# Brief: robotic shape-adjusting fitting mannequin

**Who and why**
- Fashion colleges and small garment workshops fit samples on a row of fixed dummies, or wait for a live model.
- They want one full-length female figure that takes body measurements from a computer and changes to them.
- The operators are tailors. They service it themselves, with hand tools.

**Volume and cost**
- 30 a year
- Build cost under €6,000 each; all one-off tooling together under €10,000

**Sizes**
- Bust, waist and hip girths each adjustable by 160 mm (five sizes); smallest waist 850 mm or less
- Neck girth adjustable by 70 mm
- Bust fullness adjustable by 35 mm and belly by 30 mm, apart from the girths
- Torso length adjustable by 50 mm
- Trousers are judged on one leg: 40 mm in length, 20 mm at the thigh top. The other leg only fills the garment.
- Any change within 10 s, and within 2 mm of the set place when bare

**Use**
- One person dresses it in closed trousers and sleeved garments, and turns it by hand to see all sides
- Garments up to 2 kg, pulling round bust, waist or hips with 20 N
- A tug of 100 N at an ankle
- An 800 N step on the base

**Safety**
- Moving parts press a finger with 50 N at most
- One stop within reach cuts every drive
- With power off, body and legs keep their height
- Stands a 10° tilt

**Place**
- Indoors, under a 2.4 m ceiling
- Base within 500 x 750 mm of floor
- 60 kg at most
- 230 V mains, 200 W; USB to the computer

## Design

## What five sizes ask for

Five sizes mean 160 mm more girth, but the smallest waist is the harder end. Whatever spreads the figure must also fit inside it. I draw the waist 282 mm wide and 213 mm deep, about 800 mm round, and close it a little further from there.

The loads are a 20 N band, a 2 kg garment, a 100 N tug at an ankle and an 800 N foot on the base.

## Hanging it, so that trousers go on

A pole from the floor into the crotch would be stiff, but closed trousers can't be pulled on past it. So the figure hangs by the neck from a post behind it. With the calf raised, the legs end 308 mm above the floor, 148 mm above the base cover.

The post stands 330 mm behind the spine. With the arms hanging, the wrists sweep about 296 mm at the largest chest, which leaves 18 mm to the post's face.

The ankle tug sizes the spine. With the calf at its lowest, 100 N acts 1.74 m below the hanger: 174 N m. A 30 x 2 mm stainless tube (section modulus 1,155 mm³) then sees 151 MPa. A 25 x 2 tube would see 226 MPa, above the 205 MPa or so at which 304 yields.

The post is 32 x 3 mm stainless tube. Figure and garment, about 20.5 kg, put 66 N m on it: 37 MPa, and about 14 mm of forward bend at the top. An ankle tugged backward adds 160 N m there, which makes 125 MPa.

## Four shells to a tier

Air bags under an elastic skin would leave no gaps, but they don't put the surface within 2 mm of a set place. Separate slides for width and depth would need twice the drives.

I split chest, waist and hips into four shells each and move them out on the diagonals. Girth grows by 4√2 times the travel:

- chest, 34 mm: 192 mm
- waist, 38 mm: 215 mm
- hips, 40 mm: 226 mm

One servo moves a mirrored pair through a gear and an equal idler. Twelve shells need six servos, which serves the cost aim. The price is that width and depth change together.

Each tier has a 6 mm laser-cut aluminium deck with one pair on each face. Bust cups and belly panels have their own slides, with 42 and 36 mm of travel.

## Holding against a tight band

A 20 N band presses each diagonal shell with 2 x 20 x sin 45° = 28 N, so a pair needs 57 N. At the gear's 20 mm radius that is 1.1 N m from a 4 N m servo; I rate the pair at 65 N. A belly or cup sees at most 40 N and is rated at 50 N, which is 0.6 N m at its pinion's 12 mm radius.

The toothed slides are 10 mm aluminium for the shells, and 6 mm for bellies and cups. They run on size 9 ball rails. Pins locate rail and slide, so the depth of mesh doesn't depend on screw clearance. Drive gears are brass, idlers acetal.

## Raising chest and waist, opening the neck

The hips are pinned to the spine. The waist rises 32 mm on them and the chest 26 mm on the waist. A rack drive would need current to hold the weight and would drop it without. Captive stepper screws hold by themselves if their friction exceeds 1.2/(π x 5.6) = 0.07.

The waist lift carries about 9.6 kg plus the garment, 114 N, against a rated 150 N. That leaves 36 N for friction in the plain bushes. The chest's push rod lands on the waist deck only 20 mm from the waist's own, so the chest's weight hardly tilts the waist.

In the neck, one servo lifts a collar, and four links push four shells out by 15 mm: 85 mm of girth.

## One working leg

The right calf drops 45 mm on a rail. The ankle tug acts 434 mm below its carriage: 43 N m. A size 9 carriage bears 18, so the calf gets size 15, which bears 58.

The outer thigh swings 6° about the knee and opens 27 mm at the top. Its servo works through an 18-tooth pinion on a 264-tooth sector. It is rated at 9 N m at the knee, or 0.6 N m at the servo. The left leg is a fixed shell on a ribbed plate.

## Thirty skins without moulds

There are 30 shells, all different. Thirty moulds can't come out of €10,000, so the shells are laser-sintered PA12, filled and painted. Ribs, sockets and screw wells then cost no tooling. The left leg is bonded from two halves, because our printer takes 380 mm.

A torso shell sits on a 28 x 70 mm shoe with one M4 screw through its face. Ribs on both sides of the shoe keep it from turning.

## A stand that is narrow but heavy below

The base is 420 mm wide. With its castors swung outward it needs 482 of the 500 mm, so weight has to do the rest. A 10 mm steel plate gives 19 kg less than 100 mm above the floor. Doubling it would take the estimated 52 kg to 71, past the limit.

The base cover is vacuum-formed ABS, 4.6 mm thick, which needs only a simple tool. Twenty posts carry it.

Standing free, the figure would tip sideways at 52 x 9.81 x 176/1,690 = 53 N at the shoulders. So a bent 3 mm steel bracket ties the post to a wall. It sits on a clamp 1,845 mm up, the same piece that holds the stop, and slides on before the top arm. The wall stands 170 mm behind the post's middle, which leaves the cords 45 mm to turn aside; the model still draws them straight back, through the wall's place. At worst, a 100 N push at the shoulders pulls the two wall screws on one side with 100 x 500/72 = 690 N together. Four 6 mm screws with plugs for brick or concrete go in the box; a hollow wall needs timber behind its board.

## Power, leads and the stop

Twelve servos at their 2 N m limit draw 12 x 1.5 A x 7.4 V = 133 W. That leaves 67 W of the 200 for converters, actuators and boards.

One four-core harness runs up the post, through a slip ring and down the spine to three equal boards, with slack between the tiers. A latching stop on the post, 1,480 mm up, cuts the 24 V to every drive.

## Building and servicing

Each tier is built on the bench and slid up the spine from below: chest, waist, hips. The legs follow with their shells, then every stroke is run, then the torso shells go on. The arms snap on last, over ball joints that let go at 60 N, so sleeves are easy and a hard pull doesn't reach the slides. Most torso shells come off with one screw; the front chest shells have two more behind the arm.

## Against the brief

The changes marked "before release" below aren't in the model yet: it still has the belly slides with 36 mm of travel and their 12 mm pinions, and it lacks the springs and the thigh seam's filler.

**Sizes**
- Girths: met, 192 mm at the least for 160. Smallest waist: met, under 800 mm where 850 is allowed.
- Neck 85 mm for 70, bust 42 mm for 35, torso 58 mm for 50, calf 45 mm for 40, thigh 27 mm for 20: all met.
- Belly: missed at the larger sizes. Its panels travel 36 mm, but the shells beside them come forward too. At full size the panels can stand only about 10 mm ahead of them. Before release, their slides and rails need 36 + 30 - 10 = 56 mm of travel, and their servos a larger pinion, as the 12 mm one would take 267° of the 270 they turn; whether that fits inside the smallest waist has to be worked out.
- Time: met at rated speed; the calf is slowest at 45/6 = 7.5 s.
- Place within 2 mm: to be tested. Tooth play is 0.48 mm on the shell behind the idler.

**Use**
- Dressing and turning by one person: to be tested. Sleeved garments must open down the front or back: a closed pullover can't go on, as the spine leaves through its neck. If the buyer needs pullovers, which is still to be asked, the hanging has to change.
- Service by tailors with hand tools: to be tried, down to changing a servo on the chest deck.
- 2 kg garment: lift force is sufficient on paper; bush friction is to be tested.
- 20 N band: met by the drives in force, 57 N against a rated 65; the servos' heat when they hold it through a long fitting is to be tested. The shells' give is to be tested; I estimate up to 6 mm at the largest cups.
- Ankle tug: to be tested. The spine is the hardest-worked piece I have found, and the figure will sway. The peak stress at the spine's 14 mm harness hole has still to be worked out.
- Step on the base: to be tested; I estimate 29 MPa in the cover.

**Safety**
- Finger force: missed. With a 0.5 N m limit while closing, torso shells press with 35 N and bellies and cups with 42 N. In a neck seam near the largest size, the flat links would turn the collar's 42 N into about 66 N, so the neck servo closes with 0.35 N m at most, which makes 46 N. But a descending waist tier rests its weight on the finger, about 95 N bare and 114 N with a garment. The thigh seam also exceeds 50 N within 147 mm of the knee pivot. Before release, springs must carry enough of the waist's and chest's weight, and a soft filler must keep fingers out of the thigh seam over those 147 mm. Still to be worked out are the springs' place and force, at the waist between 114 - 50 = 64 N and the bare 95 N, and a filler that follows the seam as it opens and doesn't stall the thigh's servo. Every pinch is then to be measured; the bare tiers must still sink, and the neck must still close.
- Stop: it cuts every drive; the reach to it from in front of the figure is to be tested. Height kept without power: to be tested.
- 10° tilt: to be tested. Even with all but the base plate at 1.35 m, the centre of mass is at 0.89 m, and 1.0 m is allowed.
- Side push: to be tested, on the wall, with a push at the shoulders from every side. Without its bracket the stand tips at 53 N, so it mustn't be used unfixed; the figure loses its free place in the room, to which the buyer has yet to agree.

**Place and cost**
- Height 2,100 mm under a 2,400 mm ceiling, and floor space 482 x 694 mm, or 739 mm up to the wall, within 500 x 750: met. Mass: 52 kg estimated, to be weighed.
- 230 V and USB: met. The software that turns body measurements into strokes isn't shown yet and has to be written. 200 W: to be measured, as the supply's own losses come on top.
- Cost: not costed. The build still needs quotes against €6,000 and the tooling against €10,000. Thirty a year means 900 shells, whose printing and painting hours must be added up. Paired drives, flat laser-cut plates and sintered shells serve the cost aim.

**Trade-offs I accept**
- At full size the gaps reach 61 mm, and cloth spans them straight.
- Without power the torso shells can be pushed in.
- At its smallest, the neck holds a band of only about 4 N, and the thigh's top rim about 17 N.

design.py (build123d, millimetres) builds the pieces and their assembly, and ends with product, the parts list, where each made piece names the folder of its shop programs. Its other words: bodies: what moves as one, the first standing still; joins: how the copies of a body hold; joints: a tree, each at 0 in the pose drawn; stops: copies that meet at the end of a range; loops: pins that close a linkage; couples: gears, screws, belts and cables; followers: pushed along until they touch; cables: drawn only; order: each copy with the way it comes from, and how far; show: about six seconds of the product at work; beside: lies by the product; carries: the load of its use; yearly: how many are made in a year; spec: the ratings, loads, sizes and flows of such a product; turn: leaves its place by turning; drives: what moves each axis; tools: tool points with their payload. Part 1 of 4:

FILE: design.py
"""Robotic fitting mannequin, female, full body. +x is its left, +y its back; the spine is the z axis."""
import math
from bisect import bisect
from collections import defaultdict, namedtuple
from functools import cache

from build123d import *


# ---------------------------------------------------------------- skin
# All shells are cut from one master figure and keep its coordinates.
# Rows: z, x from, x to, y front, y back, fullness (2 is an ellipse), and x of the deepest line if it is off the middle.
WALL = 3
NECK = ((1660, -62, 62, -70, 66, 2.1), (1700, -61, 61, -62, 64, 2.1), (1750, -59, 59, -60, 60, 2.2), (1776, -61, 61, -63, 60, 2.2))
CHEST = ((1430, -138, 138, -104, 95, 2.3), (1460, -151, 151, -106, 99, 2.4), (1500, -162, 162, -108, 104, 2.45), (1540, -169, 169, -108, 109, 2.5),
         (1580, -183, 183, -104, 111, 2.5), (1620, -191, 191, -94, 109, 2.45), (1655, -190, 190, -79, 100, 2.35), (1678, -181, 181, -67, 91, 2.2),
         (1690, -166, 166, -61, 85, 2.1), (1711, -112, 112, -52, 75, 2), (1731, -69, 69, -45, 67, 2), (1745, -57, 57, -42, 63, 2))
WAIST = ((1256, -155, 155, -117, 108, 2.3), (1295, -147, 147, -115, 103, 2.3), (1337, -141, 141, -112, 101, 2.3), (1378, -141, 141, -110, 100, 2.3), (1422, -145, 145, -109, 101, 2.3))
HIP = ((952, 23, 169, -78, 90, 2.1, 96), (988, 13, 175, -86, 101, 2.1, 94), (1020, -26, 180, -92, 115, 2.2, 80), (1086, -120, 184, -103, 133, 2.3, 38),
       (1128, -160, 184, -110, 135, 2.3, 14), (1170, -181, 181, -116, 129, 2.3, 0), (1212, -170, 170, -118, 118, 2.3, 0), (1246, -156, 156, -117, 109, 2.3, 0))
BELLY = ((1065, -184, 184, -98, 130, 2.3), (1128, -184, 184, -113, 135, 2.3), (1170, -181, 181, -119, 129, 2.3), (1212, -170, 170, -120, 118, 2.3), (1246, -156, 156, -118, 109, 2.3))
LEG = ((308, 45, 89, 8, 60, 2.1), (390, 36, 101, 1, 71, 2.1), (479, 30, 111, -8, 85, 2.1), (545, 30, 116, -16, 87, 2.1), (613, 38, 117, -26, 70, 2.1), (658, 46, 116, -35, 56, 2.1),
       (702, 47, 120, -43, 53, 2.1), (790, 40, 137, -60, 64, 2.1), (875, 32, 155, -73, 79, 2.1), (948, 23, 168, -78, 89, 2.1))
UPPER_ARM = ((1322, 184, 252, -33, 41, 2.1), (1440, 176, 241, -34, 49, 2.1), (1535, 173, 231, -38, 56, 2.1), (1570, 158, 229, -42, 59, 2.1), (1605, 136, 226, -47, 62, 2.1),
             (1646, 125, 216, -40, 59, 2.1), (1674, 125, 196, -23, 47, 2.1), (1690, 135, 167, -2, 26, 2))
FOREARM = ((1050, 223, 264, -74, -26, 2.1), (1171, 203, 266, -52, 8, 2.1), (1254, 191, 261, -41, 31, 2.1), (1320, 184, 252, -33, 41, 2.1))
BUST_X, BUST_Z, BUST_RISE = 88, 1494, 44  # the crown of each breast, and how far it stands off the ribs
BUST_WIDE, BUST_ABOVE, BUST_BELOW = 52, 66, 44  # how far its swell spreads
RING_POINTS, RING_STEP = 56, 22
FAR = 400  # past every panel

# Seams, on the left side
CHEST_GAP, WAIST_GAP, SIDE_GAP, SEAM = 18, 16, 12, 8
NECK_GAP, HIP_GAP, THIN_GAP = 7, 10, 2
ARMHOLE_X = 170
NECKLINE_FRONT = ((0, 1667), (12, 1671), (42, 1695), (68, 1726), (80, 1750))
NECKLINE_BACK = ((0, 1712), (30, 1715), (55, 1722), (68, 1729), (80, 1750))
NECK_HEM_FRONT = ((0, 1679), (12, 1685), (42, 1713), (68, 1745), (80, 1769))  # the largest neck clears the smallest chest
NECK_HEM_BACK = ((0, 1724), (30, 1728), (55, 1738), (68, 1745), (80, 1766))
CHEST_SEAM = ((24, 1420), (32, 1480), (50, 1545), (64, 1590), (66, 1630), (56, 1668), (30, 1694), (12, 1712), (8, 1750))  # y, z: behind the arm
WAIST_SEAM_Y, HIP_SEAM_Y = -5, 8
BACK_GAP = 12
CUP_EDGE = ((65, -103, 1577), (106, -104, 1550), (134, -90, 1506), (127, -88, 1462), (104, -96, 1436), (78, -108, 1432), (50, -114, 1442), (36, -120, 1488), (48, -117, 1545))
CUP_GAP, CUP_MOUTH = 7, (42, 116)  # the window opens into the lower edge
UPPER_BELLY_EDGE = ((0, 1344), (28, 1343), (55, 1334), (71, 1305), (82, 1250))
LOWER_BELLY_EDGE = ((0, 1078), (47, 1094), (82, 1130), (95, 1172), (88, 1215), (81, 1252))
CROTCH_X = 44
CROTCH_TOP_BACK = 1070
THIGH_SEAM = ((52, 960), (69, 620))  # x, z
KNEE_Y, KNEE_Z, KNEE_SLOPE, KNEE_GAP = 14, 646, 22, 4
LEFT_LEG_SPLIT = 640  # the printer takes 380: bonded and filled here

# What fixes the shells
SOCKET_PLAY, SOCKET_WALL, SOCKET_FLOOR = 0.2, 3, 3
SHOE_W, SHOE_ENDS, SHOE_SCREWS, SHOE_RAISED, SHOE_PAD, SHOE_LIP = 28, (-29, 41), (-9, 9), 12, 4.5, 4  # a torso panel's seat on its slide
RIB_DEPTH, RIB_TOP, RIM_LIP = 22, 1685, 10  # inside the torso panels
RIB_T, RIB_INSET = 6, 8  # inside the belly and thigh panels and the saddle
BELLY_SOCKET, THIGH_SOCKET = 22, 12  # their depths
UPPER_BELLY_RIBS = (12, ((-66, -105, 1280), (-45, -106, 1326), (36, -107, 1332)))  # how far behind the tongue's tip they start, and where each runs out
LOWER_BELLY_RIBS = (3, ((-82, -105, 1200), (-72, -104, 1135), (-10, -101, 1092), (62, -103, 1120)))  # shallower, to pass the shelf
THIGH_RIB_END = (161, 935)  # x, z: where the rib above the outer socket runs out
THIGH_BRACE = (44, 925)  # x, z: the level rib across the inner panel
SCREW_WELL = 7  # the sunk screw holes in the faces
SHOULDER_Y, SHOULDER_Z, ARM_REST_Z, ARMHOLE_SCREW_Z = 1, 1664, 1560, (1578, 1644)  # the arm's ball stands over its centre of gravity
SHOULDER_PLATE_W, SHOULDER_PLATE_Z, SHOULDER_SCREWS = 30, (1548, 1676), (-8, 8)
ARM_PAD_D, ARMHOLE_WALL, ARM_LIFT, ARM_SWING = 22, 5, 12, 60  # the arm swings out, and to and fro, by so many degrees
BALL_SLOT_W, BALL_SLOT_BACK = 16, 16  # the armhole's wall passes over the ball as the panel goes on
CUP_WEB, CUP_WEB_T = ((85, -25), (140, -66), (ARMHOLE_X, -66), (ARMHOLE_X, 26), (140, 26)), 4  # spreads the cup's load into the side of the chest
CUP_TIE, CUP_TIE_Z = ((14, -120), (32, -120), (36, -90), (72, -88), (106, -64), (150, -64), (150, -20), (14, -84)), 1446  # behind the cup, holds the foot of the breastbone
ELBOW, ARM_LEAN, CUFF_H, CUFF = (218, 4, 1316), 4, 14, (32, 35)
SLEEVE_D, SLEEVE_L, ARM_TRAVEL = 56, 52, 40
ARM_LOCK_UP, ARM_LOCK_WELL, ARM_LOCK_OUT = 134, 19, 36  # the lock screw, tightened to 1 N m: above the elbow, its recess, its face from the axis
CUFF_HOLE, CUFF_HOLE_UP = 4, 22  # the small hole above each cuff
STEM_D, STEM_FROM, STEM_TO, STEM_FLAT, STEM_SEAT = 16, 18, 188, 6, 34
CROTCH_SCREW_X, CROTCH_BAR = 27, (-62, 84)
CROTCH_WEB_Z = 985  # the lower edge of the web inside the saddle
THIGH_SCREW_Z, INNER_SCREW_Z = 856, 820
CALF_SCREWS = ((58, 600), (62, 370))  # x from the centre plane, z
LEFT_LEG_SCREWS = ((96, 900), (88, 700))
LEFT_LEG_LAP = 14

# ---------------------------------------------------------------- bought units
CLEAR = {3: 3.4, 4: 4.5, 5: 5.5, 6: 6.6, 8: 9}
PITCH = {3: 0.5, 4: 0.7, 5: 0.8, 6: 1, 8: 1.25, 12: 1.75}
CAP_HEAD = {3: (5.5, 2.5), 4: (7, 3), 5: (8.5, 4), 6: (10, 5), 8: (13, 6)}  # ISO 4762: head, key
INSERTS = {3: (4, 6), 6: (8, 9)}  # heat-set, by thread: the hole that the knurl melts into, length
DOG_POINT = {5: (3.5, 2.5), 6: (4, 3)}  # ISO 4028: diameter, length
NUTS = {3: (5.5, 2.4), 4: (7, 3.2), 12: (18, 6)}  # across flats, height; the M12 is a thin nut
JAM_NUT_H, WASHER_T, MAGNET_D, MAGNET_T = 2, 0.5, 12, 3
PIN_D, PIN_HOLE, PIN_PLAY = 3, 2.97, 0.05  # ISO 2338 m6 in a reamed hole
SERVO_L, SERVO_W, SERVO_AXIS, SERVO_UP, SERVO_DOWN = 40.4, 20, 10.1, 10, 26.7  # standard size
SERVO_EARS, SERVO_EAR_T, SERVO_HOLES = 54.5, 2.5, (49.5, 10)
SPLINE_D, SPLINE_ROOT, SPLINE_TEETH, SPLINE_FROM, SPLINE_TO, SPLINE_PLAY = 5.9, 5.3, 25, 11.6, 15.4, 0.02
Guide = namedtuple("Guide", "rail carriage length width height waist pitch holes sink screw screws long block wide top gap pattern deep stop")  # a miniature rail and its long carriage
SIZE_9 = Guide("Rail", "Carriage", 85, 9, 6.5, 7.4, 20, 4, 3.5, "M3x8", (-30, 30), 39.9, 30, 20, 10, 2, (16, 15), 3, "Pin 3x14")  # bears 18 N m; an arm lets go at 7
SIZE_15 = Guide("Calf rail", "Calf carriage", 110, 15, 10, 12.6, 40, 3, 4.5, "M3x10", (-40, 0, 40), 58.8, 43.4, 32, 16, 4, (25, 25), 4, "Hardened pin 3x18")  # bears 58 N m: 135 N at the ankle
CARRIAGE_TOP = SIZE_9.top
BALL_D, BALL_REACH, BALL_THREAD, BALL_HEAD, BALL_SHANK = 13, 13, 16.5, 20, (13, 30)  # angle joint DIN 71802 C 13
MOTOR_SIDE, MOTOR_L, MOTOR_HOLES, MOTOR_PILOT = 35.2, 34.5, 26, 22  # NEMA 14, captive
MOTOR_NOSE_D, MOTOR_NOSE_L, MOTOR_ROD_D, MOTOR_REACH, MOTOR_TIP = 14, 60, 8, 62, 10
MOTOR_TAIL = (9, 39)  # the rear tube that takes the retracted screw
SENSOR_D, SENSOR_L, CALF_SENSOR_GAP = 8, 30, 0.5  # senses steel at 2, aluminium at 0.8; set by its thread
SPINE_BUSH, HANGER_BUSH, GUIDE_BUSH = (30, 34, 26, 42, 2), (30, 34, 16, 42, 2), (12, 14, 9, 20, 1)  # bore, outside, length, flange, its thickness
AXLE_D, AXLE_L = 6, 16  # ISO 7379 shoulder screw
STANDOFF_AF, SHORT_STANDOFF, LONG_STANDOFF, STANDOFF_STUD, BOARD_STANDOFF = 7, 60, 80, 12, 6

# ---------------------------------------------------------------- drives
PLATE, THICK = 6, 10  # decks, shelves and leg plates; what carries a shell far from its carriage
MODULE, BACKLASH, GEAR_TEETH, PINION_TEETH = 1, 0.12, 40, 24
GEAR_R, PINION_R, TOOTH_PITCH = MODULE * GEAR_TEETH / 2, MODULE * PINION_TEETH / 2, math.pi * MODULE
GEAR_Y, HEADING = 40, 45  # the gears stand across the spine from their panels; the slides run out on the diagonals
GEAR_SKEW = TOOTH_PITCH / 2 / (2 + math.sqrt(2))  # sets the two gears tooth to gap between mirrored racks
GEAR_HUB_D, GEAR_LOW, GEAR_SEAT, GEAR_WELL = 12, 3.6, 7.2, 8.5
STOP_PIN_DEEP, DATUM_PIN_L, DATUM_PROUD = 5.5, 6, 1.5
SLIDE_Z, PAIR_Z = CARRIAGE_TOP + PLATE / 2, CARRIAGE_TOP + THICK / 2  # a slide's middle above its plate
RAIL_V, SLIDE_EDGE = 12, 27  # from the rack's pitch line
# Each rail lies against two pins in its plate, and each slide's two pins against the carriage: they set the teeth's depth of mesh.
RAIL_DATUMS = [(u, RAIL_V + (SIZE_9.width + PIN_D) / 2) for u in (-20, 20)]
SLIDE_DATUMS = [(u, RAIL_V + (SIZE_9.wide + PIN_D) / 2) for u in (-13, 0)]
SERVO_PLAY = 0.1  # the case in its window
PAIR_RAIL_U, PAIR_CARRIAGE_U, PAIR_TAIL, PAIR_TEETH = 48.5, 32.5, -40, (-12, 5)
THIGH_TONGUE_W, PAIR_TONGUE_L, DOGLEG_U = 24, 8, 80
SINGLE_TAIL, SINGLE_TIP, SINGLE_TEETH, SINGLE_TONGUE_W, CUP_SCREW_BACK = -30, 76, (-9, 9), 16, 16
# Tiers: underside of the deck; whether the front pair runs on top; the shoe's offset and its face; travel
TIERS = {"chest": (1581, True, -27, 142, (-6, 28)), "waist": (1327, False, -41, 126, (-6, 32)), "hip": (1095, False, -19, 146, (-6, 34))}
CHEST_Z, WAIST_Z, HIP_Z = (tier[0] for tier in TIERS.values())
DECK_EDGE = ((36, 58), (45, 79), (60, 79), (66, 58), (116, 8))
PILLAR_X, PILLAR_Y, COLUMN_X, SENSOR_X, WAIST_MOTOR_Y = 53, 72, 56, 41, -20  # standoffs; lift actuators at -x, guide rods at +x
CHEST_LIFT, WAIST_LIFT, CALF_TRAVEL = 26, 32, 45
WAIST_SHELF_Z, HIP_SHELF_Z = WAIST_Z - SHORT_STANDOFF - PLATE, HIP_Z + PLATE + LONG_STANDOFF
CHEST_SHELF_Z, PELVIS_Z = CHEST_Z - LONG_STANDOFF - PLATE, HIP_Z - SHORT_STANDOFF - PLATE
SHELF_EDGE = ((-60, 86), (60, 86), (60, 14), (69, 8), (69, -8), (60, -14), (60, -79), (46, -95), (-4, -95), (-20, -79), (-60, -79), (-60, -56), (-76, -40), (-76, 0), (-60, 26))
SHELF_SPINE_HOLE, SHELF_ROD_HOLE, SHELF_KEY_HOLE = 33, 15, 11
BELLY_X, BELLY_Y, BELLY_CARRIAGE_U, BELLY_RANGE = 36, -45.5, -18, (-4, 32)
CUP_CROWN, CUP_OUT, CUP_DOWN, CUP_CARRIAGE_U, CUP_RANGE = (88, -148, 1490), 15, 16, -10, (-12, 30)
CUP_PLATE, CUP_MOUNT, CUP_SOCKET, CUP_TIP_GAP = (-54, 48, -28, 23), ((-46, -9), (-46, -21)), 22, 16
BOARD_L, BOARD_W, BOARD_T, BOARD_CORNER, BOARD_Y, BOARD_HOLES = 96, 66, 1.6, 2, 52, (88, 58)
SOCKETS = {**{f"servo {k + 1}": (14 * k - 28, 28) for k in range(5)}, "right bus": (-41, -13), "left bus": (41, -13), "stepper": (-22, -28), "home": (27, -28)}  # on the board

# Spine, flanges and rods
SPINE_D, SPINE_WALL, SPINE_TOP, SPINE_BOTTOM = 30, 2, 2058, 1059
HARNESS_HOLE, HARNESS_Z = 14, 1230
HUB_D, HUB_BELOW, HUB_ABOVE, FLANGE_D, FLANGE_T, FLANGE_PCD = 42, 23, 29, 58, 4, 50
CHEST_HUB_BELOW, HIP_HUB_BELOW, HIP_PIN_Z, HIP_PIN_ANGLES = 11, 36, -27, (60, 120)
ROD_D, PUSH_ROD_D, ROD_THREAD, GUIDE_ROD_L, GUIDE_STUD_L = 12, 10, 14, 285, 30
TOMMY_HOLE, TOMMY_Z = 3.5, 28  # a bar through it tightens a rod
LONG_ROD_L, SHORT_ROD_L = CHEST_Z - MOTOR_REACH - WAIST_Z, WAIST_Z - HIP_SHELF_Z - MOTOR_REACH
STOP_COLLAR_D, STOP_COLLAR_H = 38, 8

# Neck: the cap, and the drive under it
NECK_TUBE_D, NECK_TUBE_GLUE = 38, 0.06
CROSS_Z, CROSS_T, CROSS_HUB, CROSS_REACH, CROSS_ARM, CROSS_CORNER, CROSS_SCREW = 1742, 12, 46, 56, 16, 8, 18
CROSS_SLOT, CROSS_SLOT_FROM, PIN_SLOT, PIN_SLOT_CUTTER, PIN_SLOT_FROM, MILL_R = 9.4, 21.5, 3.1, 20, 33, 3.2
NECK_PIN_Z = CROSS_Z + CROSS_T / 2
SLIDER_FROM, SLIDER_PINS, SLIDER_SCREW, SLIDER_TOP, SLIDER_SIDE, LINK_SIDE = 26.5, (30, 40), 49, 9, -1.55, 3.05
COLLAR_TOP, COLLAR_H, COLLAR_D, COLLAR_PIN_R, COLLAR_PIN_DOWN, COLLAR_EAR, COLLAR_SLOT_DEEP = 1724, 29, 46, 25, 4, 12, 9
COLLAR_BORE, COLLAR_PIN_HOLE, LINK_SLOT, LINK_SLOT_OUT = 38.3, 2.95, (13, 3.4), 2.2
LINK_T, LINK_W, NECK_RANGE = 3, 7, (-1, 14)
LINK_RUN, LINK_RISE = SLIDER_PINS[1] - COLLAR_PIN_R, NECK_PIN_Z - COLLAR_TOP + COLLAR_PIN_DOWN
LINK_L = math.hypot(LINK_RUN, LINK_RISE)  # 64 deg off the slider's travel at the most: it would lock at a friction of 0.49, and the greased pins have 0.15
RACK_SCREW_WELL = (6, 5)
NECK_RACK_X, NECK_PINION_Z, NECK_RACK_SCREWS, NECK_RACK_TEETH, NECK_PLATE_SCREWS = 31, 1666, (26, 36), (-6, 2), (35, 51)
CAP_D, CAP_Z, CAP_T, CAP_HUB_D, CAP_BORE, CAP_RECESS = 104, 1780, 5, 62, 31, (42.2, 2.5)

# Legs. x is measured from the centre plane
PELVIS_EDGE = ((20, 22), (42, 40), (46, 78), (59, 78), (72, 44), (126, 30), (126, -14), (72, -34), (59, -78), (46, -78), (42, -40), (20, -22))
CROTCH_BAR_W, CROTCH_BAR_SCREWS, LEG_SCREWS = 12, (-14, 14), (54, 84, 118)
RIGHT_LEG_EDGE = ((48, 1029), (124, 1029), (132, 940), (132, 870), (105, 680), (101, 657), (62, 657), (58, 750), (49, 765), (49, 790), (58, 800), (58, 812), (48, 812), (48, 828), (60, 828), (60, 834), (51, 838))
LEFT_LEG_EDGE = ((48, 1029), (124, 1029), (94, 657), (62, 657))
LEG_RIB_X, LEG_RIB_EDGE = 69, ((0, 0), (36, 0), (36, -60), (16, -365), (0, -365))  # from the corner of leg plate and pelvis
LEG_RIB_TOP_SCREWS, LEG_RIB_SCREWS = (17, 28), (-24, -95, -170, -280, -350)
LEG_RIB_NOTCH_L, LEG_RIB_NOTCH_DEEP = 32, 7  # lets a spanner turn the calf switch's nut
THIGH_PIVOT, SECTOR_TEETH, THIGH_PINION_LEAN, THIGH_SWING, THIGH_GUIDE_R, THIGH_TIP = (95, 690), 264, 2.5, 6, 140, 134
LEVER_HALF, LEVER_SHANK = 10, 100  # the lever's straight part above the knee
THIGH_MODULE, THIGH_PINION_TEETH, SPACER_D, SPACER_L = 1.5, 18, 12, 9.6
SECTOR_R, THIGH_PINION_R = THIGH_MODULE * SECTOR_TEETH / 2, THIGH_MODULE * THIGH_PINION_TEETH / 2
CALF_X, CALF_RAIL_Z, CALF_SENSOR_AT = 80, 720, (59, 776)
CALF_Y, CALF_CARRIAGE_Z = PLATE + SIZE_15.top + THICK / 2, CALF_RAIL_Z + CALF_TRAVEL / 2
CALF_MOTOR_Z, CALF_BRACKET, CALF_BRACKET_SCREWS = 846, (54, 40), (-22, 22)
CALF_BAR_TOP = CALF_MOTOR_Z - MOTOR_REACH - JAM_NUT_H - 1
CALF_BAR_EDGE = ((56, CALF_BAR_TOP), (98, CALF_BAR_TOP), (98, 600), (78, 358), (62, 358), (62, 580), (52, 590), (52, 610), (62, 630), (62, 750), (56, 770))

# ---------------------------------------------------------------- stand
HEIGHT, POST_Y = 2100, 330  # the wrists sweep a radius of 296 at the most
BASE_W, BASE_L, BASE_Y, BASE_CORNER, COVER_Z, COVER_H, COVER_EDGE, COVER_DRAFT = 420, 620, 102, 22, 80, 80, 8, 3
COVER_WALL, COVER_HOLE, COVER_NOTCH = 4.6, 48, (-162, -60, 149)  # on its posts it bears a step of 800 N at 29 MPa
CASTOR_H, CASTOR_INSET = 82, 34
BASE_T, BASE_INSET = 10, 8
FLOOR_Z = CASTOR_H + BASE_T
COVER_POST_D, COVER_POST_X, COVER_POST_ROWS, COVER_REAR_POST_X = 20, (-178, -34, 72, 178), (-205, -105, -5, 95, 200), (-178, -66, 72, 178)
COVER_POSTS = [(x, BASE_Y + y) for y in COVER_POST_ROWS for x in (COVER_REAR_POST_X if y == COVER_POST_ROWS[-1] else COVER_POST_X)]
FOOT, FOOT_T, FOOT_HOLES, SOCKET_CABLE_Z = (100, 90), 10, (76, 66), 130
SOCKET_D, SOCKET_TOP = 46, 345
SOCKET_BORE, POST_WALL, POST_BOTTOM, POST_TOP, SOCKET_SCREWS = 26, 3, 245, 1908, (270, 325)
POST_D, KNUCKLE_D, KNUCKLE_Z = 32, 46, (1868, 1966)
KNUCKLE_BORE, KNUCKLE_LID, KNUCKLE_SCREWS, KNUCKLE_CABLE_Z = 25, 5, (1878, 1898), 1938
TOP_ARM, TOP_ARM_SLOPE, TOP_ARM_Z = (30, 50, 2), 23, 1991  # its section, and its height half way
HANGER_D, HANGER_Z, HANGER_CAP_D = 52, (2000, 2084), 48
HANGER_BORE, HANGER_LAND_L, HANGER_CABLE_Z, HANGER_CAP_SPIGOT = 44, 44, 2065, 7  # 100 N at an ankle puts 13 MPa on the bushes in the land
SPINE_COLLAR_D, SPINE_COLLAR_RIM, SPINE_PIN_Z, BRAKE_Z = 41, (43.4, 3), 2053, 2022
SLIP_RING_D, SLIP_RING_L, SLIP_RING_FLANGE, SLIP_RING_PCD, SLIP_RING_T, SLIP_SHAFT = 22, 30, 43, 35.5, 3, (12, 11)
PANEL_X, PANEL_Y, PANEL_T, PANEL_TOP, PANEL_FOOT, PANEL_SCREWS = (-166, -56), 403, 2, 150, 24, (-158, -90)
PANEL_MID, INLET_X, GLAND_X, PANEL_EARTH = 123, -128, -74, (-94, 141)
INLET_CUT, INLET_SCREWS, GLAND_HOLE = (47.5, 27.5), 40, 12.4  # IEC 60320 C14; M12
STOP_Z, STOP_CABLE_Z, STOP_BACK, STOP_CLAMP_W = 1480, 1392, 26, 54  # the stop station, on the post behind the right shoulder
STOP_BOX, STOP_BASE_H, STOP_BOX_H, STOP_WALL, STOP_HOLES, STOP_ENTRY = 68, 27, 53, 2.5, (40, 54), 20
ROOM_WALL_Y, WALL_CLAMP_Z = 500, 1845  # the stand is tied to a wall: free, it tips at 53 N at the shoulders
WALL_BRACKET_W, WALL_BRACKET_T, WALL_BRACKET_Z, WALL_HOLES = 80, 3, (7, -12, -62), (64, 26, -39)  # heights from the clamp's middle: top, web, foot; the wall screws' spacing and middle
SUPPLY, SUPPLY_AT, SUPPLY_HOLES = (115, 215, 30), (-105, 150), (50, 150)
STRIP_AT, STRIP_POLES, STRIP_PITCH, STRIP_HOLES, EARTH_AT = (0, 222), 5, 10, 30, (-140, 330)


# ================================================================ shapes that several pieces share
def polar(radius, angle):
    return radius * math.cos(math.radians(angle)), radius * math.sin(math.radians(angle))


def row_at(rows, z):
    """The row at any height, on curves that pass through the given rows and never overshoot them."""
    rows = [r if len(r) > 6 else (*r, (r[1] + r[2]) / 2) for r in rows]
    rates = [[(v - u) / (b[0] - a[0]) for u, v in zip(a, b)] for a, b in zip(rows, rows[1:])]
    slopes = [rates[0], *([2 * p * q / (p + q) if p * q > 0 else 0 for p, q in zip(a, b)] for a, b in zip(rates, rates[1:])), rates[-1]]
    k = min(max(bisect([r[0] for r in rows], z) - 1, 0), len(rows) - 2)
    h = rows[k + 1][0] - rows[k][0]
    t = (z - rows[k][0]) / h
    return [(1 + 2 * t) * (1 - t) ** 2 * a + t * (1 - t) ** 2 * h * p + t * t * (3 - 2 * t) * b + t * t * (t - 1) * h * q for a, b, p, q in zip(rows[k], rows[k + 1], slopes[k], slopes[k + 1])]


def ring(rows, z):
    """Points round the skin at one height, starting on the -x side."""
    _, x0, x1, y0, y1, n, mid = row_at(rows, z)
    points = []
    for k in range(RING_POINTS):
        c, s = polar(1, 180 + 360 * k / RING_POINTS)
        r = (abs(c) ** n + abs(s) ** n) ** (-1 / n)
        x, y = mid + r * c * ((x1 - x0) / 2 + ((x0 + x1) / 2 - mid) * c * r), (y0 + y1) / 2 + r * s * (y1 - y0) / 2
        if rows is CHEST and s < 0:
            spread = ((abs(x) - BUST_X) / BUST_WIDE) ** 2 + ((z - BUST_Z) / (BUST_ABOVE if z > BUST_Z else BUST_BELOW)) ** 2
            y -= BUST_RISE * math.exp(-spread) * min(1, 2 * s * s + abs(s))
        points.append(Vector(x, y, z))
    return points


@cache
def skin(rows, wall=0, low=None, high=None):
    """The solid inside the skin, or inside a wall of that thickness. A wall's room runs 1 past the ends that aren't given."""
    low, high = low or rows[0][0] - bool(wall), high or rows[-1][0] + bool(wall)
    heights = [low + (high - low) * k / 200 for k in range(201)]
    run, sizes = [0], [row_at(rows, z)[:5] for z in heights]
    for a, b in zip(sizes, sizes[1:]):
        run.append(run[-1] + math.hypot(b[0] - a[0], max(abs(b[i] - a[i]) for i in (2, 3, 4))))
    count, sections = max(8, round(run[-1] / RING_STEP)), []
    for k in range(count + 1):
        z = heights[min(bisect(run, run[-1] * k / count - 1e-6), 200)]
        points, above = ring(rows, z), ring(rows, z + 0.1)
        if wall:
            outward = [(points[(i + 1) % RING_POINTS] - points[i - 1]).cross(Vector(0, 0, 1)).normalized() for i in range(RING_POINTS)]
            points = [p - way * wall * math.hypot(1, (q - p).dot(way) / 0.1) for p, q, way in zip(points, above, outward)]
        sections.append(Wire([Edge.make_spline(points, periodic=True, parameters=list(range(RING_POINTS + 1)))]))
    return Solid.make_loft(sections)


def shifted(points, dx=0, dy=0):
    return [(x + dx, y + dy) for x, y in points]


def grown(points, by):
    """A line of points moved sideways, to its left."""
    out = []
    for k, (x, y) in enumerate(points):
        (ax, ay), (bx, by_) = points[max(k - 1, 0)], points[min(k + 1, len(points) - 1)]
        length = math.hypot(bx - ax, by_ - ay)
        out.append((x - by * (by_ - ay) / length, y + by * (bx - ax) / length))
    return out


def whole(half):
    """A line that starts on the centre plane, with its mirror image before it."""
    return [(-x, z) for x, z in half[:0:-1]] + list(half)


def prism(plane, curve, corners=(), start=-FAR, end=FAR):
    """A cutting body: a smooth curve, closed by straight lines through the corners."""
    with BuildPart() as body:
        with BuildSketch(plane.offset(start)):
            with BuildLine():
                Spline(*curve)
                if (Vector(curve[0]) - Vector(curve[-1])).length:
                    Polyline(curve[-1], *corners, curve[0])
            make_face()
        extrude(amount=end - start, dir=plane.z_dir)
    return body.part


def block(x0=-FAR, x1=FAR, y0=-FAR, y1=FAR, z0=0, z1=2100):
    return Solid.make_box(x1 - x0, y1 - y0, z1 - z0, Plane((x0, y0, z0)))


def mirrored(part):
    with BuildPart() as other:
        mirror(part, about=Plane.YZ)
    return other.part


def bar(frame, x0, x1, y0, y1, z0, z1):
    return block(x0, x1, min(y0, y1), max(y0, y1), z0, z1).moved(frame)


def rod(frame, d, z0, z1):
    return Solid.make_cylinder(d / 2, z1 - z0, Plane.XY.offset(z0)).moved(frame)


def frame_at(at, z, x=None):
    return Location(Plane(at, x_dir=x, z_dir=z))


def way(frame, local=(0, 0, 1)):
    return (frame * Pos(*local)).position - frame.position


def flat(frame):
    return frame.position.X, frame.position.Y


def grid(size, x=0, y=0):
    return [(x + i * size[0] / 2, y + j * size[1] / 2) for i in (-1, 1) for j in (-1, 1)]


def turned(*profile):
    """A solid of revolution about z, from its half section (r, z)."""
    with BuildPart() as part:
        with BuildSketch(Plane.XZ):
            with BuildLine():
                Polyline(*profile, close=True)
            make_face()
        revolve(axis=Axis.Z)
    return part.part


def outline(points, corner=3):
    with BuildSketch() as sketch:
        with BuildLine():
            Polyline(*points, close=True)
        make_face()
        fillet(sketch.vertices(), corner)
    face = sketch.sketch.face()
    return face if face.normal_at().Z > 0 else -face


@cache
def tapped(d, depth):
    """A blind tapped hole below z = 0, with the drill's run-out and point."""
    core, end = (d - PITCH[d]) / 2, depth + 3 * PITCH[d]
    return turned((0, 1), (d / 2, 1), (d / 2, -depth), (core, -depth), (core, -end), (0, -end - 0.6 * core))


def tooth_gap(teeth, module):
    """One gap of an involute gear, centred on +x."""
    pitch = module * teeth / 2
    base, tip, root = pitch * math.cos(math.radians(20)), pitch + module + 0.05, pitch - 1.25 * module
    involute = lambda r: math.tan(a := math.acos(min(base / r, 1))) - a
    half = lambda r: math.degrees((math.pi * module / 2 + BACKLASH) / 2 / pitch + involute(r) - involute(pitch))
    start = max(base, root)
    flank = [polar(r, half(r)) for r in (start, (start + tip) / 2, tip)]
    with BuildSketch() as gap:
        with BuildLine():
            for side in (1, -1):
                ThreePointArc(*[(x, side * y) for x, y in flank])
            foot = [polar(root, half(root))] if base > root else []
            Polyline(flank[0], *foot, *[(x, -y) for x, y in foot], (flank[0][0], -flank[0][1]))
            Polyline(flank[2], (tip + 0.5, 0), (flank[2][0], -flank[2][1]))
        make_face()
    return gap.sketch


def gear_gaps(teeth, module):
    """All gaps of a gear whose first tooth points along +x."""
    with BuildSketch() as gaps:
        with PolarLocations(0, teeth, 180 / teeth):
            add(tooth_gap(teeth, module))
    return gaps.sketch


def rack_gaps(first, last):
    """Gaps first to last of a rack whose pitch line is the x axis and whose teeth point to -y; gap 0 lies on x = 0."""
    half = lambda y: (TOOTH_PITCH / 2 + BACKLASH) / 2 - y * math.tan(math.radians(20))
    with BuildSketch() as gaps:
        with Locations(*[(k * TOOTH_PITCH, 0) for k in range(first, last + 1)]):
            Polygon(*[(side * half(y * MODULE), y * MODULE) for side, y in ((-1, -1.1), (1, -1.1), (1, 1.25), (-1, 1.25))], align=None)
    return gaps.sketch


def spline_points(play=0):
    return [polar((SPLINE_ROOT if k % 2 else SPLINE_D) / 2 + play, 180 * k / SPLINE_TEETH) for k in range(2 * SPLINE_TEETH)]


# ================================================================ where the drives lie
# A drive's frame: x along the travel, y = 0 on the rack's pitch line, z off the plate. Its hand says on which side of the pitch line the rail lies.
def deck_face(tier, front):
    """The face of a deck that carries its front or back pair, with -y toward that pair's panels."""
    z, front_on_top = TIERS[tier][:2]
    return Pos(0, 0, z + PLATE / 2) * Rot(0, 0 if front_on_top else 180, 0) * Rot(0 if front else 180, 0, 0) * Pos(0, 0, PLATE / 2)


def pair_frame(face, hand):
    return face * Pos(hand * GEAR_R, GEAR_Y) * Rot(0, 0, hand * HEADING - 90) * Pos(0, hand * GEAR_R)


def gear_place(face, hand):
    """The servo's gear (hand 1) or the idler (hand -1)."""
    dx, dy = polar(GEAR_SKEW, -hand * HEADING)
    return face * Pos(hand * GEAR_R + dx, GEAR_Y + dy)


def shoe_face(tier, front, hand=None):
    """The face of the shoe that carries a panel, the left one unless a hand is given: x along the travel, z the way of the shoe's longer end."""
    face, (v, tip) = deck_face(tier, front), TIERS[tier][2:4]
    hand = hand or round(way(face, (1, 0, 0)).X)
    at = pair_frame(face, hand) * Pos(tip, hand * v, PAIR_Z)
    return frame_at(at.position, (0, 0, -1 if tier == "chest" and front else 1), way(at, (1, 0, 0)))


def shoe_screw(tier, face):
    """Where a panel's screw enters its shoe."""
    return face * Pos(0, 0, 0 if tier == "chest" else SHOE_RAISED) * Rot(0, 90, 0)


def belly_frame(shelf_z):
    return Pos(BELLY_X - RAIL_V, BELLY_Y, shelf_z + PLATE) * Rot(0, 0, -90)


def cup_frame(side):
    """The cup drive on the left (1) or right (-1); its hand is -side."""
    (x, y, z), (ahead, down), (out, fore) = CUP_CROWN, polar(1, CUP_DOWN), polar(1, CUP_OUT - 90)
    crown = frame_at((side * x, y, z), (-side * fore, out, 0), (side * ahead * out, ahead * fore, -down))
    return crown * Pos(-CUP_CARRIAGE_U - SINGLE_TIP - CUP_TIP_GAP, side * RAIL_V, -SLIDE_Z)


def servo_screws(axis):
    return [axis * Pos(x, y) for x, y in grid(SERVO_HOLES, SERVO_AXIS - SERVO_L / 2)]


def servo_seat(axis):
    """The window and tapped holes for a servo whose output stands at axis, its case toward -x."""
    return [bar(axis, SERVO_AXIS - SERVO_L - SERVO_PLAY, SERVO_AXIS + SERVO_PLAY, -SERVO_W / 2 - SERVO_PLAY, SERVO_W / 2 + SERVO_PLAY, -PLATE, 0), *(rod(at, 4, -PLATE, 0) for at in servo_screws(axis))]


def stop_pins(middle, guide):
    return [middle * Pos(end * (guide.length + PIN_D + 1) / 2, 0) for end in (-1, 1)]


def rail_datums(middle, hand):
    return [middle * Pos(u, hand * (v - RAIL_V)) for u, v in RAIL_DATUMS] if hand else []


def rail_seat(middle, hand=0, guide=SIZE_9):
    """Tapped holes for a rail, and reamed ones for the stop pin at each of its ends and for the datum pins on its hand's side."""
    return [*(rod(middle * Pos(u, 0), 3, -PLATE, 0) for u in guide.screws), *(rod(at, PIN_HOLE, -PLATE, 0) for at in (*stop_pins(middle, guide), *rail_datums(middle, hand)))]


def motor_screws(face):
    return [face * Pos(x, y) for x, y in grid((MOTOR_HOLES, MOTOR_HOLES))]


def motor_seat(face):
    return [rod(face, MOTOR_PILOT + 0.3, 0, PLATE), *(rod(at, CLEAR[3], 0, PLATE) for at in motor_screws(face))]


NECK_FRAME = frame_at((NECK_RACK_X, SLIDE_Z, NECK_PINION_Z), (0, -1, 0), (0, 0, 1))
NECK_ARMS = [(Pos(0, 0, NECK_PIN_Z) * Rot(0, 0, angle), hand) for angle, hand in ((-45, -1), (45, 1), (135, -1), (225, 1))]  # each link lies on its hand's side
CHEST_MOTOR = Pos(-COLUMN_X, 0, CHEST_Z + PLATE) * Rot(180, 0, 0) * Rot(0, 0, 45)
WAIST_MOTOR = Pos(-COLUMN_X, WAIST_MOTOR_Y, HIP_SHELF_Z)
CALF_MOTOR = Pos(-CALF_X, CALF_Y, CALF_MOTOR_Z) * Rot(180, 0, 0) * Rot(0, 0, 90)
LEG_FRAME = Location(Plane.XZ)  # the legs' plates lie behind it
KNEE_FRAME = LEG_FRAME * Pos(-THIGH_PIVOT[0], THIGH_PIVOT[1])
THIGH_SERVO = KNEE_FRAME * Pos(*polar(SECTOR_R + THIGH_PINION_R, 90 + THIGH_PINION_LEAN)) * Rot(0, 0, -90)
THIGH_GUIDE = KNEE_FRAME * Pos(*polar(THIGH_GUIDE_R, 90 + THIGH_PINION_LEAN))
LEVER_Z = (SPACER_L + AXLE_L) / 2
CALF_RAIL = frame_at((-CALF_X, PLATE, CALF_RAIL_Z), (0, 1, 0), (0, 0, -1))
ARM_FRAME = Pos(*ELBOW) * Rot(0, -ARM_LEAN, 0)
SHOULDER_X = ARMHOLE_X - ARMHOLE_WALL  # the shoulder plate's face
SHOULDER_BALL = frame_at((SHOULDER_X + BALL_REACH, SHOULDER_Y, SHOULDER_Z), (1, 0, 0), (0, 0, -1))
PILLARS = grid((2 * PILLAR_X, 2 * PILLAR_Y))
FLANGE_SCREWS = [polar(FLANGE_PCD / 2, 45 + 90 * k) for k in range(4)]
CASTORS = grid((BASE_W - 2 * CASTOR_INSET, BASE_L - 2 * CASTOR_INSET), 0, BASE_Y)


# ================================================================ shells: PA12, laser sintered, filled and painted
def socket(rows, tip, width, depth, screw=True, slit=False):
    """A boss from the skin in to a tongue that ends at tip, and what is cut from it: the pocket, the sunk screw, and a slit that clears the rail's stop pin."""
    w, t, wall, axis = width / 2 + SOCKET_PLAY, PLATE / 2 + SOCKET_PLAY, SOCKET_WALL, tip * Rot(0, 90, 0)
    boss = skin(rows, WALL / 2) & bar(tip, -depth, 70, -w - wall, w + wall, -t - wall, t + wall)
    with BuildPart() as pocket:
        with BuildSketch(Plane.YZ.offset(-depth)):
            Rectangle(2 * w + 1.2, 2 * t + 1.2)
        with BuildSketch(Plane.YZ.offset(1 - depth)):
            Rectangle(2 * w, 2 * t)
        loft()  # lead-in
        add(block(-depth, 0, -w, w, -t, t))
    return boss, [pocket.part.moved(tip), *(screw_well(axis, 3) if screw else []), *([bar(tip, -depth, -7, -2, 2, -t - wall, 0)] if slit else [])]


def rib(rows, start, end, outward):
    """A rib from the skin in to the line between two points."""
    run = Vector(end) - Vector(start)
    return skin(rows, WALL / 2) & bar(frame_at(start, run.cross(Vector(outward)), run), 0, run.length, 0, 70, -RIB_T / 2, RIB_T / 2)


def screw_well(face, d, floor=SOCKET_FLOOR):
    """A clearance hole through the floor that bears on face, and the well that hides the head."""
    return [rod(face, CLEAR[d], -1, floor + 1), rod(face, SCREW_WELL + d - 3, floor, 110)]


def screw_boss(rows, face, d, web=None):
    """A tube from the skin in to face. web: how far from face a level web begins, which ties the tube to both side walls."""
    body, z = rod(face, SCREW_WELL + d - 3 + 2 * SOCKET_WALL, 0, 110), face.position.Z
    if web:
        body += bar(face, -FAR, FAR, -FAR, FAR, web, FAR) & block(z0=z - WALL / 2, z1=z + WALL / 2)
    return skin(rows, WALL / 2) & body, screw_well(face, d)


def panel(rows, within, less=(), bosses=(), room=None):
    """The wall of a figure's skin inside one body and outside others, with its bosses."""
    with BuildPart() as shell:
        add(skin(rows))
        add(within, mode=Mode.INTERSECT)
        for cutter in (*less, room or skin(rows, WALL)):
            add(cutter, mode=Mode.SUBTRACT)
        for boss, holes in bosses:
            add(boss)
            add(holes, mode=Mode.SUBTRACT)
    return shell.part


def above(half_line):
    line = whole(half_line)
    return prism(Plane.XZ, line, [(line[-1][0], HEIGHT), (line[0][0], HEIGHT)])


def beside_chest_seam(way_out):
    line = shifted(CHEST_SEAM, way_out * SIDE_GAP / 2)
    return prism(Plane.YZ, line, [(way_out * FAR, line[-1][1]), (way_out * FAR, line[0][1])], CHEST_GAP / 2, ARMHOLE_X)


def cup_window(gap):
    """The teardrop, drawn along the way that the cup moves."""
    plane = Plane(CUP_CROWN, x_dir=way(cup_frame(1)), z_dir=way(cup_frame(1), (1, 0, 0)))
    edge = [tuple(plane.to_local_coords(Vector(point)))[:2] for point in CUP_EDGE]
    tip = (edge[0][0], edge[0][1] + 1.3 * gap)
    return prism(plane, [tip, *grown(edge + edge[:1], gap)[1:-1], tip], start=-95, end=30)


def belly_window(upper, gap=0):
    return prism(Plane.XZ, grown(whole(UPPER_BELLY_EDGE), gap) if upper else grown(whole(LOWER_BELLY_EDGE), -gap), start=0)


def torso_panel(rows, tier, front, within, less=(), bosses=(), inside=None):
    """One screw draws its pad flat on the slide's shoe, between two upright ribs that run from rim to rim. Its level rims have a lip."""
    face, w = shoe_face(tier, front), SHOE_W / 2 + SOCKET_PLAY
    screw, rims = shoe_screw(tier, face), [rows[0][0]] if rows is CHEST else [rows[0][0], rows[-1][0]]
    with BuildPart() as room:
        add(skin(rows, WALL) & block(z0=rims[0] + WALL, z1=rims[1] - WALL if rims[1:] else HEIGHT))
        add([skin(rows, RIM_LIP, z - 2 * WALL, z + 2 * WALL) for z in rims])
        if inside:
            add(inside, mode=Mode.INTERSECT)
    behind_ribs = skin(rows, WALL).moved(Pos(way(face, (-RIB_DEPTH, 0, 0))))
    with BuildPart() as ribs:
        add([bar(face, -100, 100, side * w, side * (w + WALL), -FAR, FAR) for side in (1, -1)])
        add(behind_ribs, mode=Mode.SUBTRACT)
        with BuildSketch(Plane(face * Rot(90, 0, 0)).offset(-w - WALL)):  # gussets down to the shoe
            Polygon((-SHOE_LIP, SHOE_ENDS[0]), (50, SHOE_ENDS[0] - 120), (50, SHOE_ENDS[1] + 120), (-SHOE_LIP, SHOE_ENDS[1]), align=None)
        gusset = extrude(amount=WALL, dir=way(face, (0, -1, 0)))
        add(gusset.moved(Pos(way(face, (0, -2 * w - WALL, 0)))))
        add([bar(face, 0, SHOE_PAD, -w, w, *SHOE_ENDS), rod(screw, SCREW_WELL + 1 + 2 * SOCKET_WALL, 0, 100)])
        for body in (block(z0=rims[0] + 1, z1=min(rows[-1][0] - 1, RIB_TOP)), skin(rows, WALL / 2)):
            add(body, mode=Mode.INTERSECT)
        for cutter in less:
            add(cutter, mode=Mode.SUBTRACT)
    return panel(rows, within, less, [(ribs.part, screw_well(screw, 4, SHOE_PAD)), *bosses], room.part)


def countersunk(face, d, depth):
    """A hole below face for an ISO 10642 screw."""
    top = 1.13 * d
    return turned((0, 0), (top, 0), (CLEAR[d] / 2, CLEAR[d] / 2 - top), (CLEAR[d] / 2, -depth), (0, -depth)).moved(face)


def on_armhole(z, side=1, x=ARMHOLE_X, dy=0):
    return frame_at((side * x, SHOULDER_Y + dy, z), (side, 0, 0))


def neck_panel(front):
    arm, hand = NECK_ARMS[0 if front else 1]
    middle, sign = arm * Pos(0, hand * SLIDER_SIDE, SLIDER_TOP), -1 if front else 1
    tab = skin(NECK, WALL / 2) & bar(middle, SLIDER_PINS[1], 80, -7, 7, -1.5, 5)
    groove = bar(middle, 0, CROSS_REACH + 0.3, -PLATE / 2 - SOCKET_PLAY, PLATE / 2 + SOCKET_PLAY, -2, 0)
    quarter = above(NECK_HEM_FRONT if front else NECK_HEM_BACK) & bar(Pos(), NECK_GAP / 2, FAR, sign * NECK_GAP / 2, sign * FAR, 0, HEIGHT)
    return panel(NECK, quarter, bosses=[(tab, [groove, rod(middle * Pos(SLIDER_SCREW, 0), CLEAR[3], -1, 6)])])


@cache
def make_left_front_neck_panel():
    return neck_panel(True)


@cache
def make_left_back_neck_panel():
    return neck_panel(False)


@cache
def make_left_front_chest_panel():
    """With the armhole's wall, which is screwed to the shoulder plate, a beam that carries the cup's drive, and a tie across the cup's window."""
    drive = cup_frame(1)
    pad = Face.make_rect(14, 24).moved(drive * Pos(CUP_MOUNT[0][0], -(CUP_MOUNT[0][1] + CUP_MOUNT[1][1]) / 2))
    beam = skin(CHEST, WALL / 2) & Solid.extrude(pad, (ARMHOLE_X, 0, 0))
    web = skin(CHEST, WALL / 2) & Solid.extrude(outline(CUP_WEB).moved(Pos(0, 0, pad.center().Z - CUP_WEB_T / 2)), (0, 0, CUP_WEB_T))
    tie = skin(CHEST, WALL / 2) & Solid.extrude(outline(CUP_TIE).moved(Pos(0, 0, CUP_TIE_Z)), (0, 0, CUP_WEB_T))
    inserts = [rod(drive * Pos(u, -v), INSERTS[3][0], -1, 8) for u, v in CUP_MOUNT]
    with BuildPart() as ball_slot:
        with BuildSketch(Plane.YZ.offset(SHOULDER_X)):
            with Locations((SHOULDER_Y + BALL_SLOT_BACK / 2, SHOULDER_Z)):
                SlotCenterToCenter(BALL_SLOT_BACK, BALL_SLOT_W)
        extrude(amount=ARMHOLE_WALL + 1)
    armhole = [ball_slot.part, rod(on_armhole(ARM_REST_Z), MAGNET_D + 0.2, -MAGNET_T - 0.2, 1), *(countersunk(on_armhole(z), 4, ARMHOLE_WALL) for z in ARMHOLE_SCREW_Z)]
    return torso_panel(CHEST, "chest", True, beside_chest_seam(-1), [above(NECKLINE_FRONT), cup_window(CUP_GAP), block(*CUP_MOUTH, y1=-50, z1=CUP_CROWN[2])], [([beam, web, tie], [*inserts, *armhole])], block(x1=SHOULDER_X))


@cache
def make_left_back_chest_panel():
    return torso_panel(CHEST, "chest", False, beside_chest_seam(1), [above(NECKLINE_BACK)])


@cache
def make_left_bust_cup():
    """Its screw goes in from below, behind the rim."""
    tip = cup_frame(1) * Pos(CUP_CARRIAGE_U + SINGLE_TIP, -RAIL_V, SLIDE_Z)
    boss, holes = socket(CHEST, tip, SINGLE_TONGUE_W, CUP_SOCKET, screw=False, slit=True)
    return panel(CHEST, cup_window(0), bosses=[(boss, [*holes, rod(tip * Pos(-CUP_SCREW_BACK, 0) * Rot(-90, 0, 0), CLEAR[3], 0, 13)])])


@cache
def make_left_front_waist_panel():
    return torso_panel(WAIST, "waist", True, block(WAIST_GAP / 2, y1=WAIST_SEAM_Y - SIDE_GAP / 2), [belly_window(True, SEAM)])


@cache
def make_left_back_waist_panel():
    return torso_panel(WAIST, "waist", False, block(WAIST_GAP / 2, y0=WAIST_SEAM_Y + SIDE_GAP / 2))


@cache
def make_left_front_hip_panel():
    return torso_panel(HIP, "hip", True, block(CROTCH_X + HIP_GAP, y1=HIP_SEAM_Y - SIDE_GAP / 2), [belly_window(False, SEAM)])


@cache
def make_left_back_hip_panel():
    return torso_panel(HIP, "hip", False, block(BACK_GAP / 2, y0=HIP_SEAM_Y + SIDE_GAP / 2), [block(x1=CROTCH_X + HIP_GAP, z1=CROTCH_TOP_BACK + SEAM)])


def belly_panel(rows, upper, shelf_z, ribs):
    """Ribs fan out from its socket, which stands off the middle."""
    tip = belly_frame(shelf_z) * Pos(BELLY_CARRIAGE_U + SINGLE_TIP, RAIL_V, SLIDE_Z)
    (boss, holes), (back, ends) = socket(rows, tip, SINGLE_TONGUE_W, BELLY_SOCKET, slit=True), ribs
    return panel(rows, belly_window(upper), bosses=[([boss, *(rib(rows, (tip * Pos(-back, 0)).position, end, way(tip, (1, 0, 0))) for end in ends)], holes)])


def make_upper_belly_panel():
    return belly_panel(WAIST, True, WAIST_SHELF_Z, UPPER_BELLY_RIBS)


def make_lower_belly_panel():
    return belly_panel(BELLY, False, HIP_SHELF_Z, LOWER_BELLY_RIBS)


CROTCH_ENDS = [frame_at((CROTCH_SCREW_X, y, PELVIS_Z + 1.5 * PLATE), (0, sign, 0)) for y, sign in zip(CROTCH_BAR, (-1, 1))]


def make_crotch_saddle():
    """Its two screws lie in one line, so a web bears under the pelvis plate and keeps it from turning."""
    web = skin(HIP, WALL / 2) & block(0, CROTCH_X, -RIB_T / 2, RIB_T / 2, CROTCH_WEB_Z, PELVIS_Z - SOCKET_PLAY)
    half = panel(HIP, block(0, CROTCH_X, z1=LOWER_BELLY_EDGE[2][1]), [belly_window(False, SEAM), block(y0=0, z0=CROTCH_TOP_BACK)]) + web
    with BuildPart() as saddle:
        add(half)
        mirror(about=Plane.YZ)
        for end in CROTCH_ENDS:
            boss, holes = screw_boss(HIP, end, 3)
            add(boss)
            add(holes, mode=Mode.SUBTRACT)
    return saddle.part


def beyond_knee(sign):
    cut = Pos(0, KNEE_Y, KNEE_Z) * Rot(KNEE_SLOPE + 90 - 90 * sign, 0, 0)
    return bar(cut, -FAR, FAR, -2 * FAR, 2 * FAR, KNEE_GAP / 2, 2 * FAR)

def thigh_panel(sign, mount, y, edges):
    """Drawn on the left leg, outside (1) or inside (-1) of the seam, and mirrored. Upright ribs at y reach in to the edges, which are pairs of (x, z)."""
    (x0, z0), (x1, z1), (boss, holes) = *THIGH_SEAM, mount
    ribs = [rib(LEG, *((x + sign * SOCKET_PLAY, y, z) for x, z in edge), (sign, 0, 0)) & block(z1=LEG[-1][0] - RIB_INSET) for edge in edges]
    seam = frame_at((x0, 0, z0), (sign * (z0 - z1), 0, sign * (x1 - x0)), (0, 1, 0))
    return mirrored(panel(LEG, beyond_knee(1) & bar(seam, -FAR, FAR, -FAR, FAR, SEAM / 2, FAR), bosses=[([boss, *ribs], holes)]))


def make_outer_thigh_panel():
    """Its lower rib bears on the lever's edge; the upper one braces the socket."""
    x, z = THIGH_PIVOT[0] + LEVER_HALF, THIGH_PIVOT[1]
    edges = [((x, z - LEVER_HALF), (x, z + LEVER_SHANK)), ((THIGH_TIP - THIGH_SOCKET, THIGH_SCREW_Z + THIGH_TONGUE_W / 2), THIGH_RIB_END)]
    return thigh_panel(1, socket(LEG, frame_at((THIGH_TIP, -LEVER_Z, THIGH_SCREW_Z), (0, 1, 0), (1, 0, 0)), THIGH_TONGUE_W, THIGH_SOCKET), -LEVER_Z, edges)


def make_inner_thigh_panel():
    """Its upright ribs bear on the leg plate's edge, above the socket and at the knee; a level one holds its wide top in shape."""
    edges = [(RIGHT_LEG_EDGE[-1], RIGHT_LEG_EDGE[0]), RIGHT_LEG_EDGE[6:8]]
    boss, holes = socket(LEG, frame_at((RIGHT_LEG_EDGE[0][0], PLATE / 2, INNER_SCREW_Z), (0, 1, 0), (-1, 0, 0)), SINGLE_TONGUE_W, 9)
    brace = rib(LEG, *((THIGH_BRACE[0], y, THIGH_BRACE[1]) for y in (-FAR, FAR)), (-1, 0, 0))
    return thigh_panel(-1, (boss + brace, holes), PLATE / 2, edges)


def calf_screws(side):
    (x0, z0), (x1, z1) = CALF_SCREWS
    return [frame_at((side * x0, CALF_Y - THICK / 2, z0), (0, -1, 0)), frame_at((side * x1, CALF_Y, z1), (-side, 0, 0))]


def make_right_calf():
    return mirrored(panel(LEG, beyond_knee(-1), bosses=[screw_boss(LEG, face, 3, 1) for face in calf_screws(1)], room=skin(LEG, WALL) & block(z0=LEG[0][0] + WALL)))


LEFT_LEG_FACES = [frame_at((x, PLATE, z), (0, 1, 0)) for x, z in LEFT_LEG_SCREWS]


def make_left_thigh():
    return panel(LEG, block(z0=LEFT_LEG_SPLIT), bosses=[screw_boss(LEG, face, 4, 5) for face in LEFT_LEG_FACES])


def make_left_shin():
    """With a lip that is bonded into the thigh."""
    with BuildPart() as shin:
        add(skin(LEG) & block(z1=LEFT_LEG_SPLIT))
        add(skin(LEG, WALL + 0.15) & block(z0=LEFT_LEG_SPLIT, z1=LEFT_LEG_SPLIT + LEFT_LEG_LAP))
        add(skin(LEG, WALL) & block(z0=LEG[0][0] + WALL, z1=LEFT_LEG_SPLIT - 6), mode=Mode.SUBTRACT)
        add(skin(LEG, WALL + 2.2) & block(z0=LEFT_LEG_SPLIT - 10), mode=Mode.SUBTRACT)
    return shin.part


ARM_LOCK = ARM_FRAME * Pos(0, 0, ARM_LOCK_UP) * Rot(90, 0, 0)


@cache
def make_left_upper_arm():
    """Hangs on the ball of its shoulder, and rests on a pad with a magnet."""
    shoulder, (shank_d, shank_l), rest = ARMHOLE_X + THIN_GAP, BALL_SHANK, on_armhole(ARM_REST_Z)
    seat = bar(SHOULDER_BALL, -FAR, shank_l + 5, -BALL_HEAD / 2 - 4, BALL_HEAD / 2 + 4, -FAR, BALL_HEAD / 2 + 3)
    with BuildPart() as arm:
        add(skin(UPPER_ARM) & block(shoulder))
        add(bar(ARM_FRAME, -FAR, FAR, -FAR, FAR, -FAR, CUFF_H), mode=Mode.SUBTRACT)
        with BuildSketch(Plane(ARM_FRAME)):  # cuff
            Ellipse(*CUFF)
        extrude(amount=CUFF_H)
        add((skin(UPPER_ARM, WALL, ELBOW[2] + SLEEVE_L, UPPER_ARM[-2][0]) & block(shoulder + 4)) - seat, mode=Mode.SUBTRACT)
        add(skin(UPPER_ARM, WALL / 2, ELBOW[2] + SLEEVE_L, UPPER_ARM[3][0]) & bar(ARM_LOCK, -12, 12, -14, 14, -FAR, FAR))  # rib that guides the stem
        add(bar(SHOULDER_BALL * Rot(0, ARM_LIFT, 0), -60, 0, -80, 80, -60, ARMHOLE_WALL + 0.5 - BALL_REACH), mode=Mode.SUBTRACT)  # bevel that clears the chest as the arm lifts
        add(rod(rest, ARM_PAD_D, 0, THIN_GAP + 1))
        add(rod(rest, MAGNET_D + 0.2, -1, MAGNET_T + 0.2), mode=Mode.SUBTRACT)
        add([rod(SHOULDER_BALL, BALL_HEAD + 0.2, -BALL_REACH, 0), Solid.make_sphere(BALL_HEAD / 2 + 0.1).moved(SHOULDER_BALL), rod(SHOULDER_BALL * Rot(0, 90, 0), shank_d + 0.2, 0, shank_l + 0.1),
             bar(SHOULDER_BALL, 0, shank_l + 0.1, -shank_d / 2 - 0.1, shank_d / 2 + 0.1, -BALL_REACH, 0)], mode=Mode.SUBTRACT)  # the socket's bed
        add([rod(ARM_FRAME, SLEEVE_D + 0.6, -1, SLEEVE_L + 6), rod(ARM_FRAME, STEM_D + 0.4, SLEEVE_L + 7, STEM_TO), rod(ARM_FRAME * Pos(0, 0, CUFF_HOLE_UP) * Rot(90, 0, 0), CUFF_HOLE, 0, 60)], mode=Mode.SUBTRACT)
        add([rod(ARM_LOCK, 6.4, 0, ARM_LOCK_OUT), rod(ARM_LOCK, INSERTS[6][0], ARM_LOCK_OUT - INSERTS[6][1], ARM_LOCK_OUT), rod(ARM_LOCK, ARM_LOCK_WELL, ARM_LOCK_OUT, 60)], mode=Mode.SUBTRACT)
    return arm.part


@cache
def make_left_forearm():
    with BuildPart() as forearm:
        add(skin(FOREARM))
        add(bar(ARM_FRAME, -FAR, FAR, -FAR, FAR, -THIN_GAP, FAR), mode=Mode.SUBTRACT)
        add(rod(ARM_FRAME, SLEEVE_D, -THIN_GAP, SLEEVE_L))
        add(skin(FOREARM, WALL, FOREARM[0][0] + WALL, ELBOW[2] - 9), mode=Mode.SUBTRACT)
        add(rod(ARM_FRAME, SLEEVE_D - 2 * WALL, -14, SLEEVE_L), mode=Mode.SUBTRACT)
        add(rod(ARM_FRAME, SLEEVE_D - WALL, STEM_FROM - WALL, SLEEVE_L) & bar(ARM_FRAME, -FAR, FAR, -2, 2, 0, FAR))  # web to the stem's seat
        add(rod(ARM_FRAME, STEM_D + 2 * WALL, STEM_FROM - WALL, SLEEVE_L))
        add(rod(ARM_FRAME, STEM_D + 0.2, STEM_FROM, STEM_FROM + STEM_SEAT), mode=Mode.SUBTRACT)
    return forearm.part


def make_right_front_neck_panel():
    return mirrored(make_left_front_neck_panel())


def make_right_back_neck_panel():
    return mirrored(make_left_back_neck_panel())
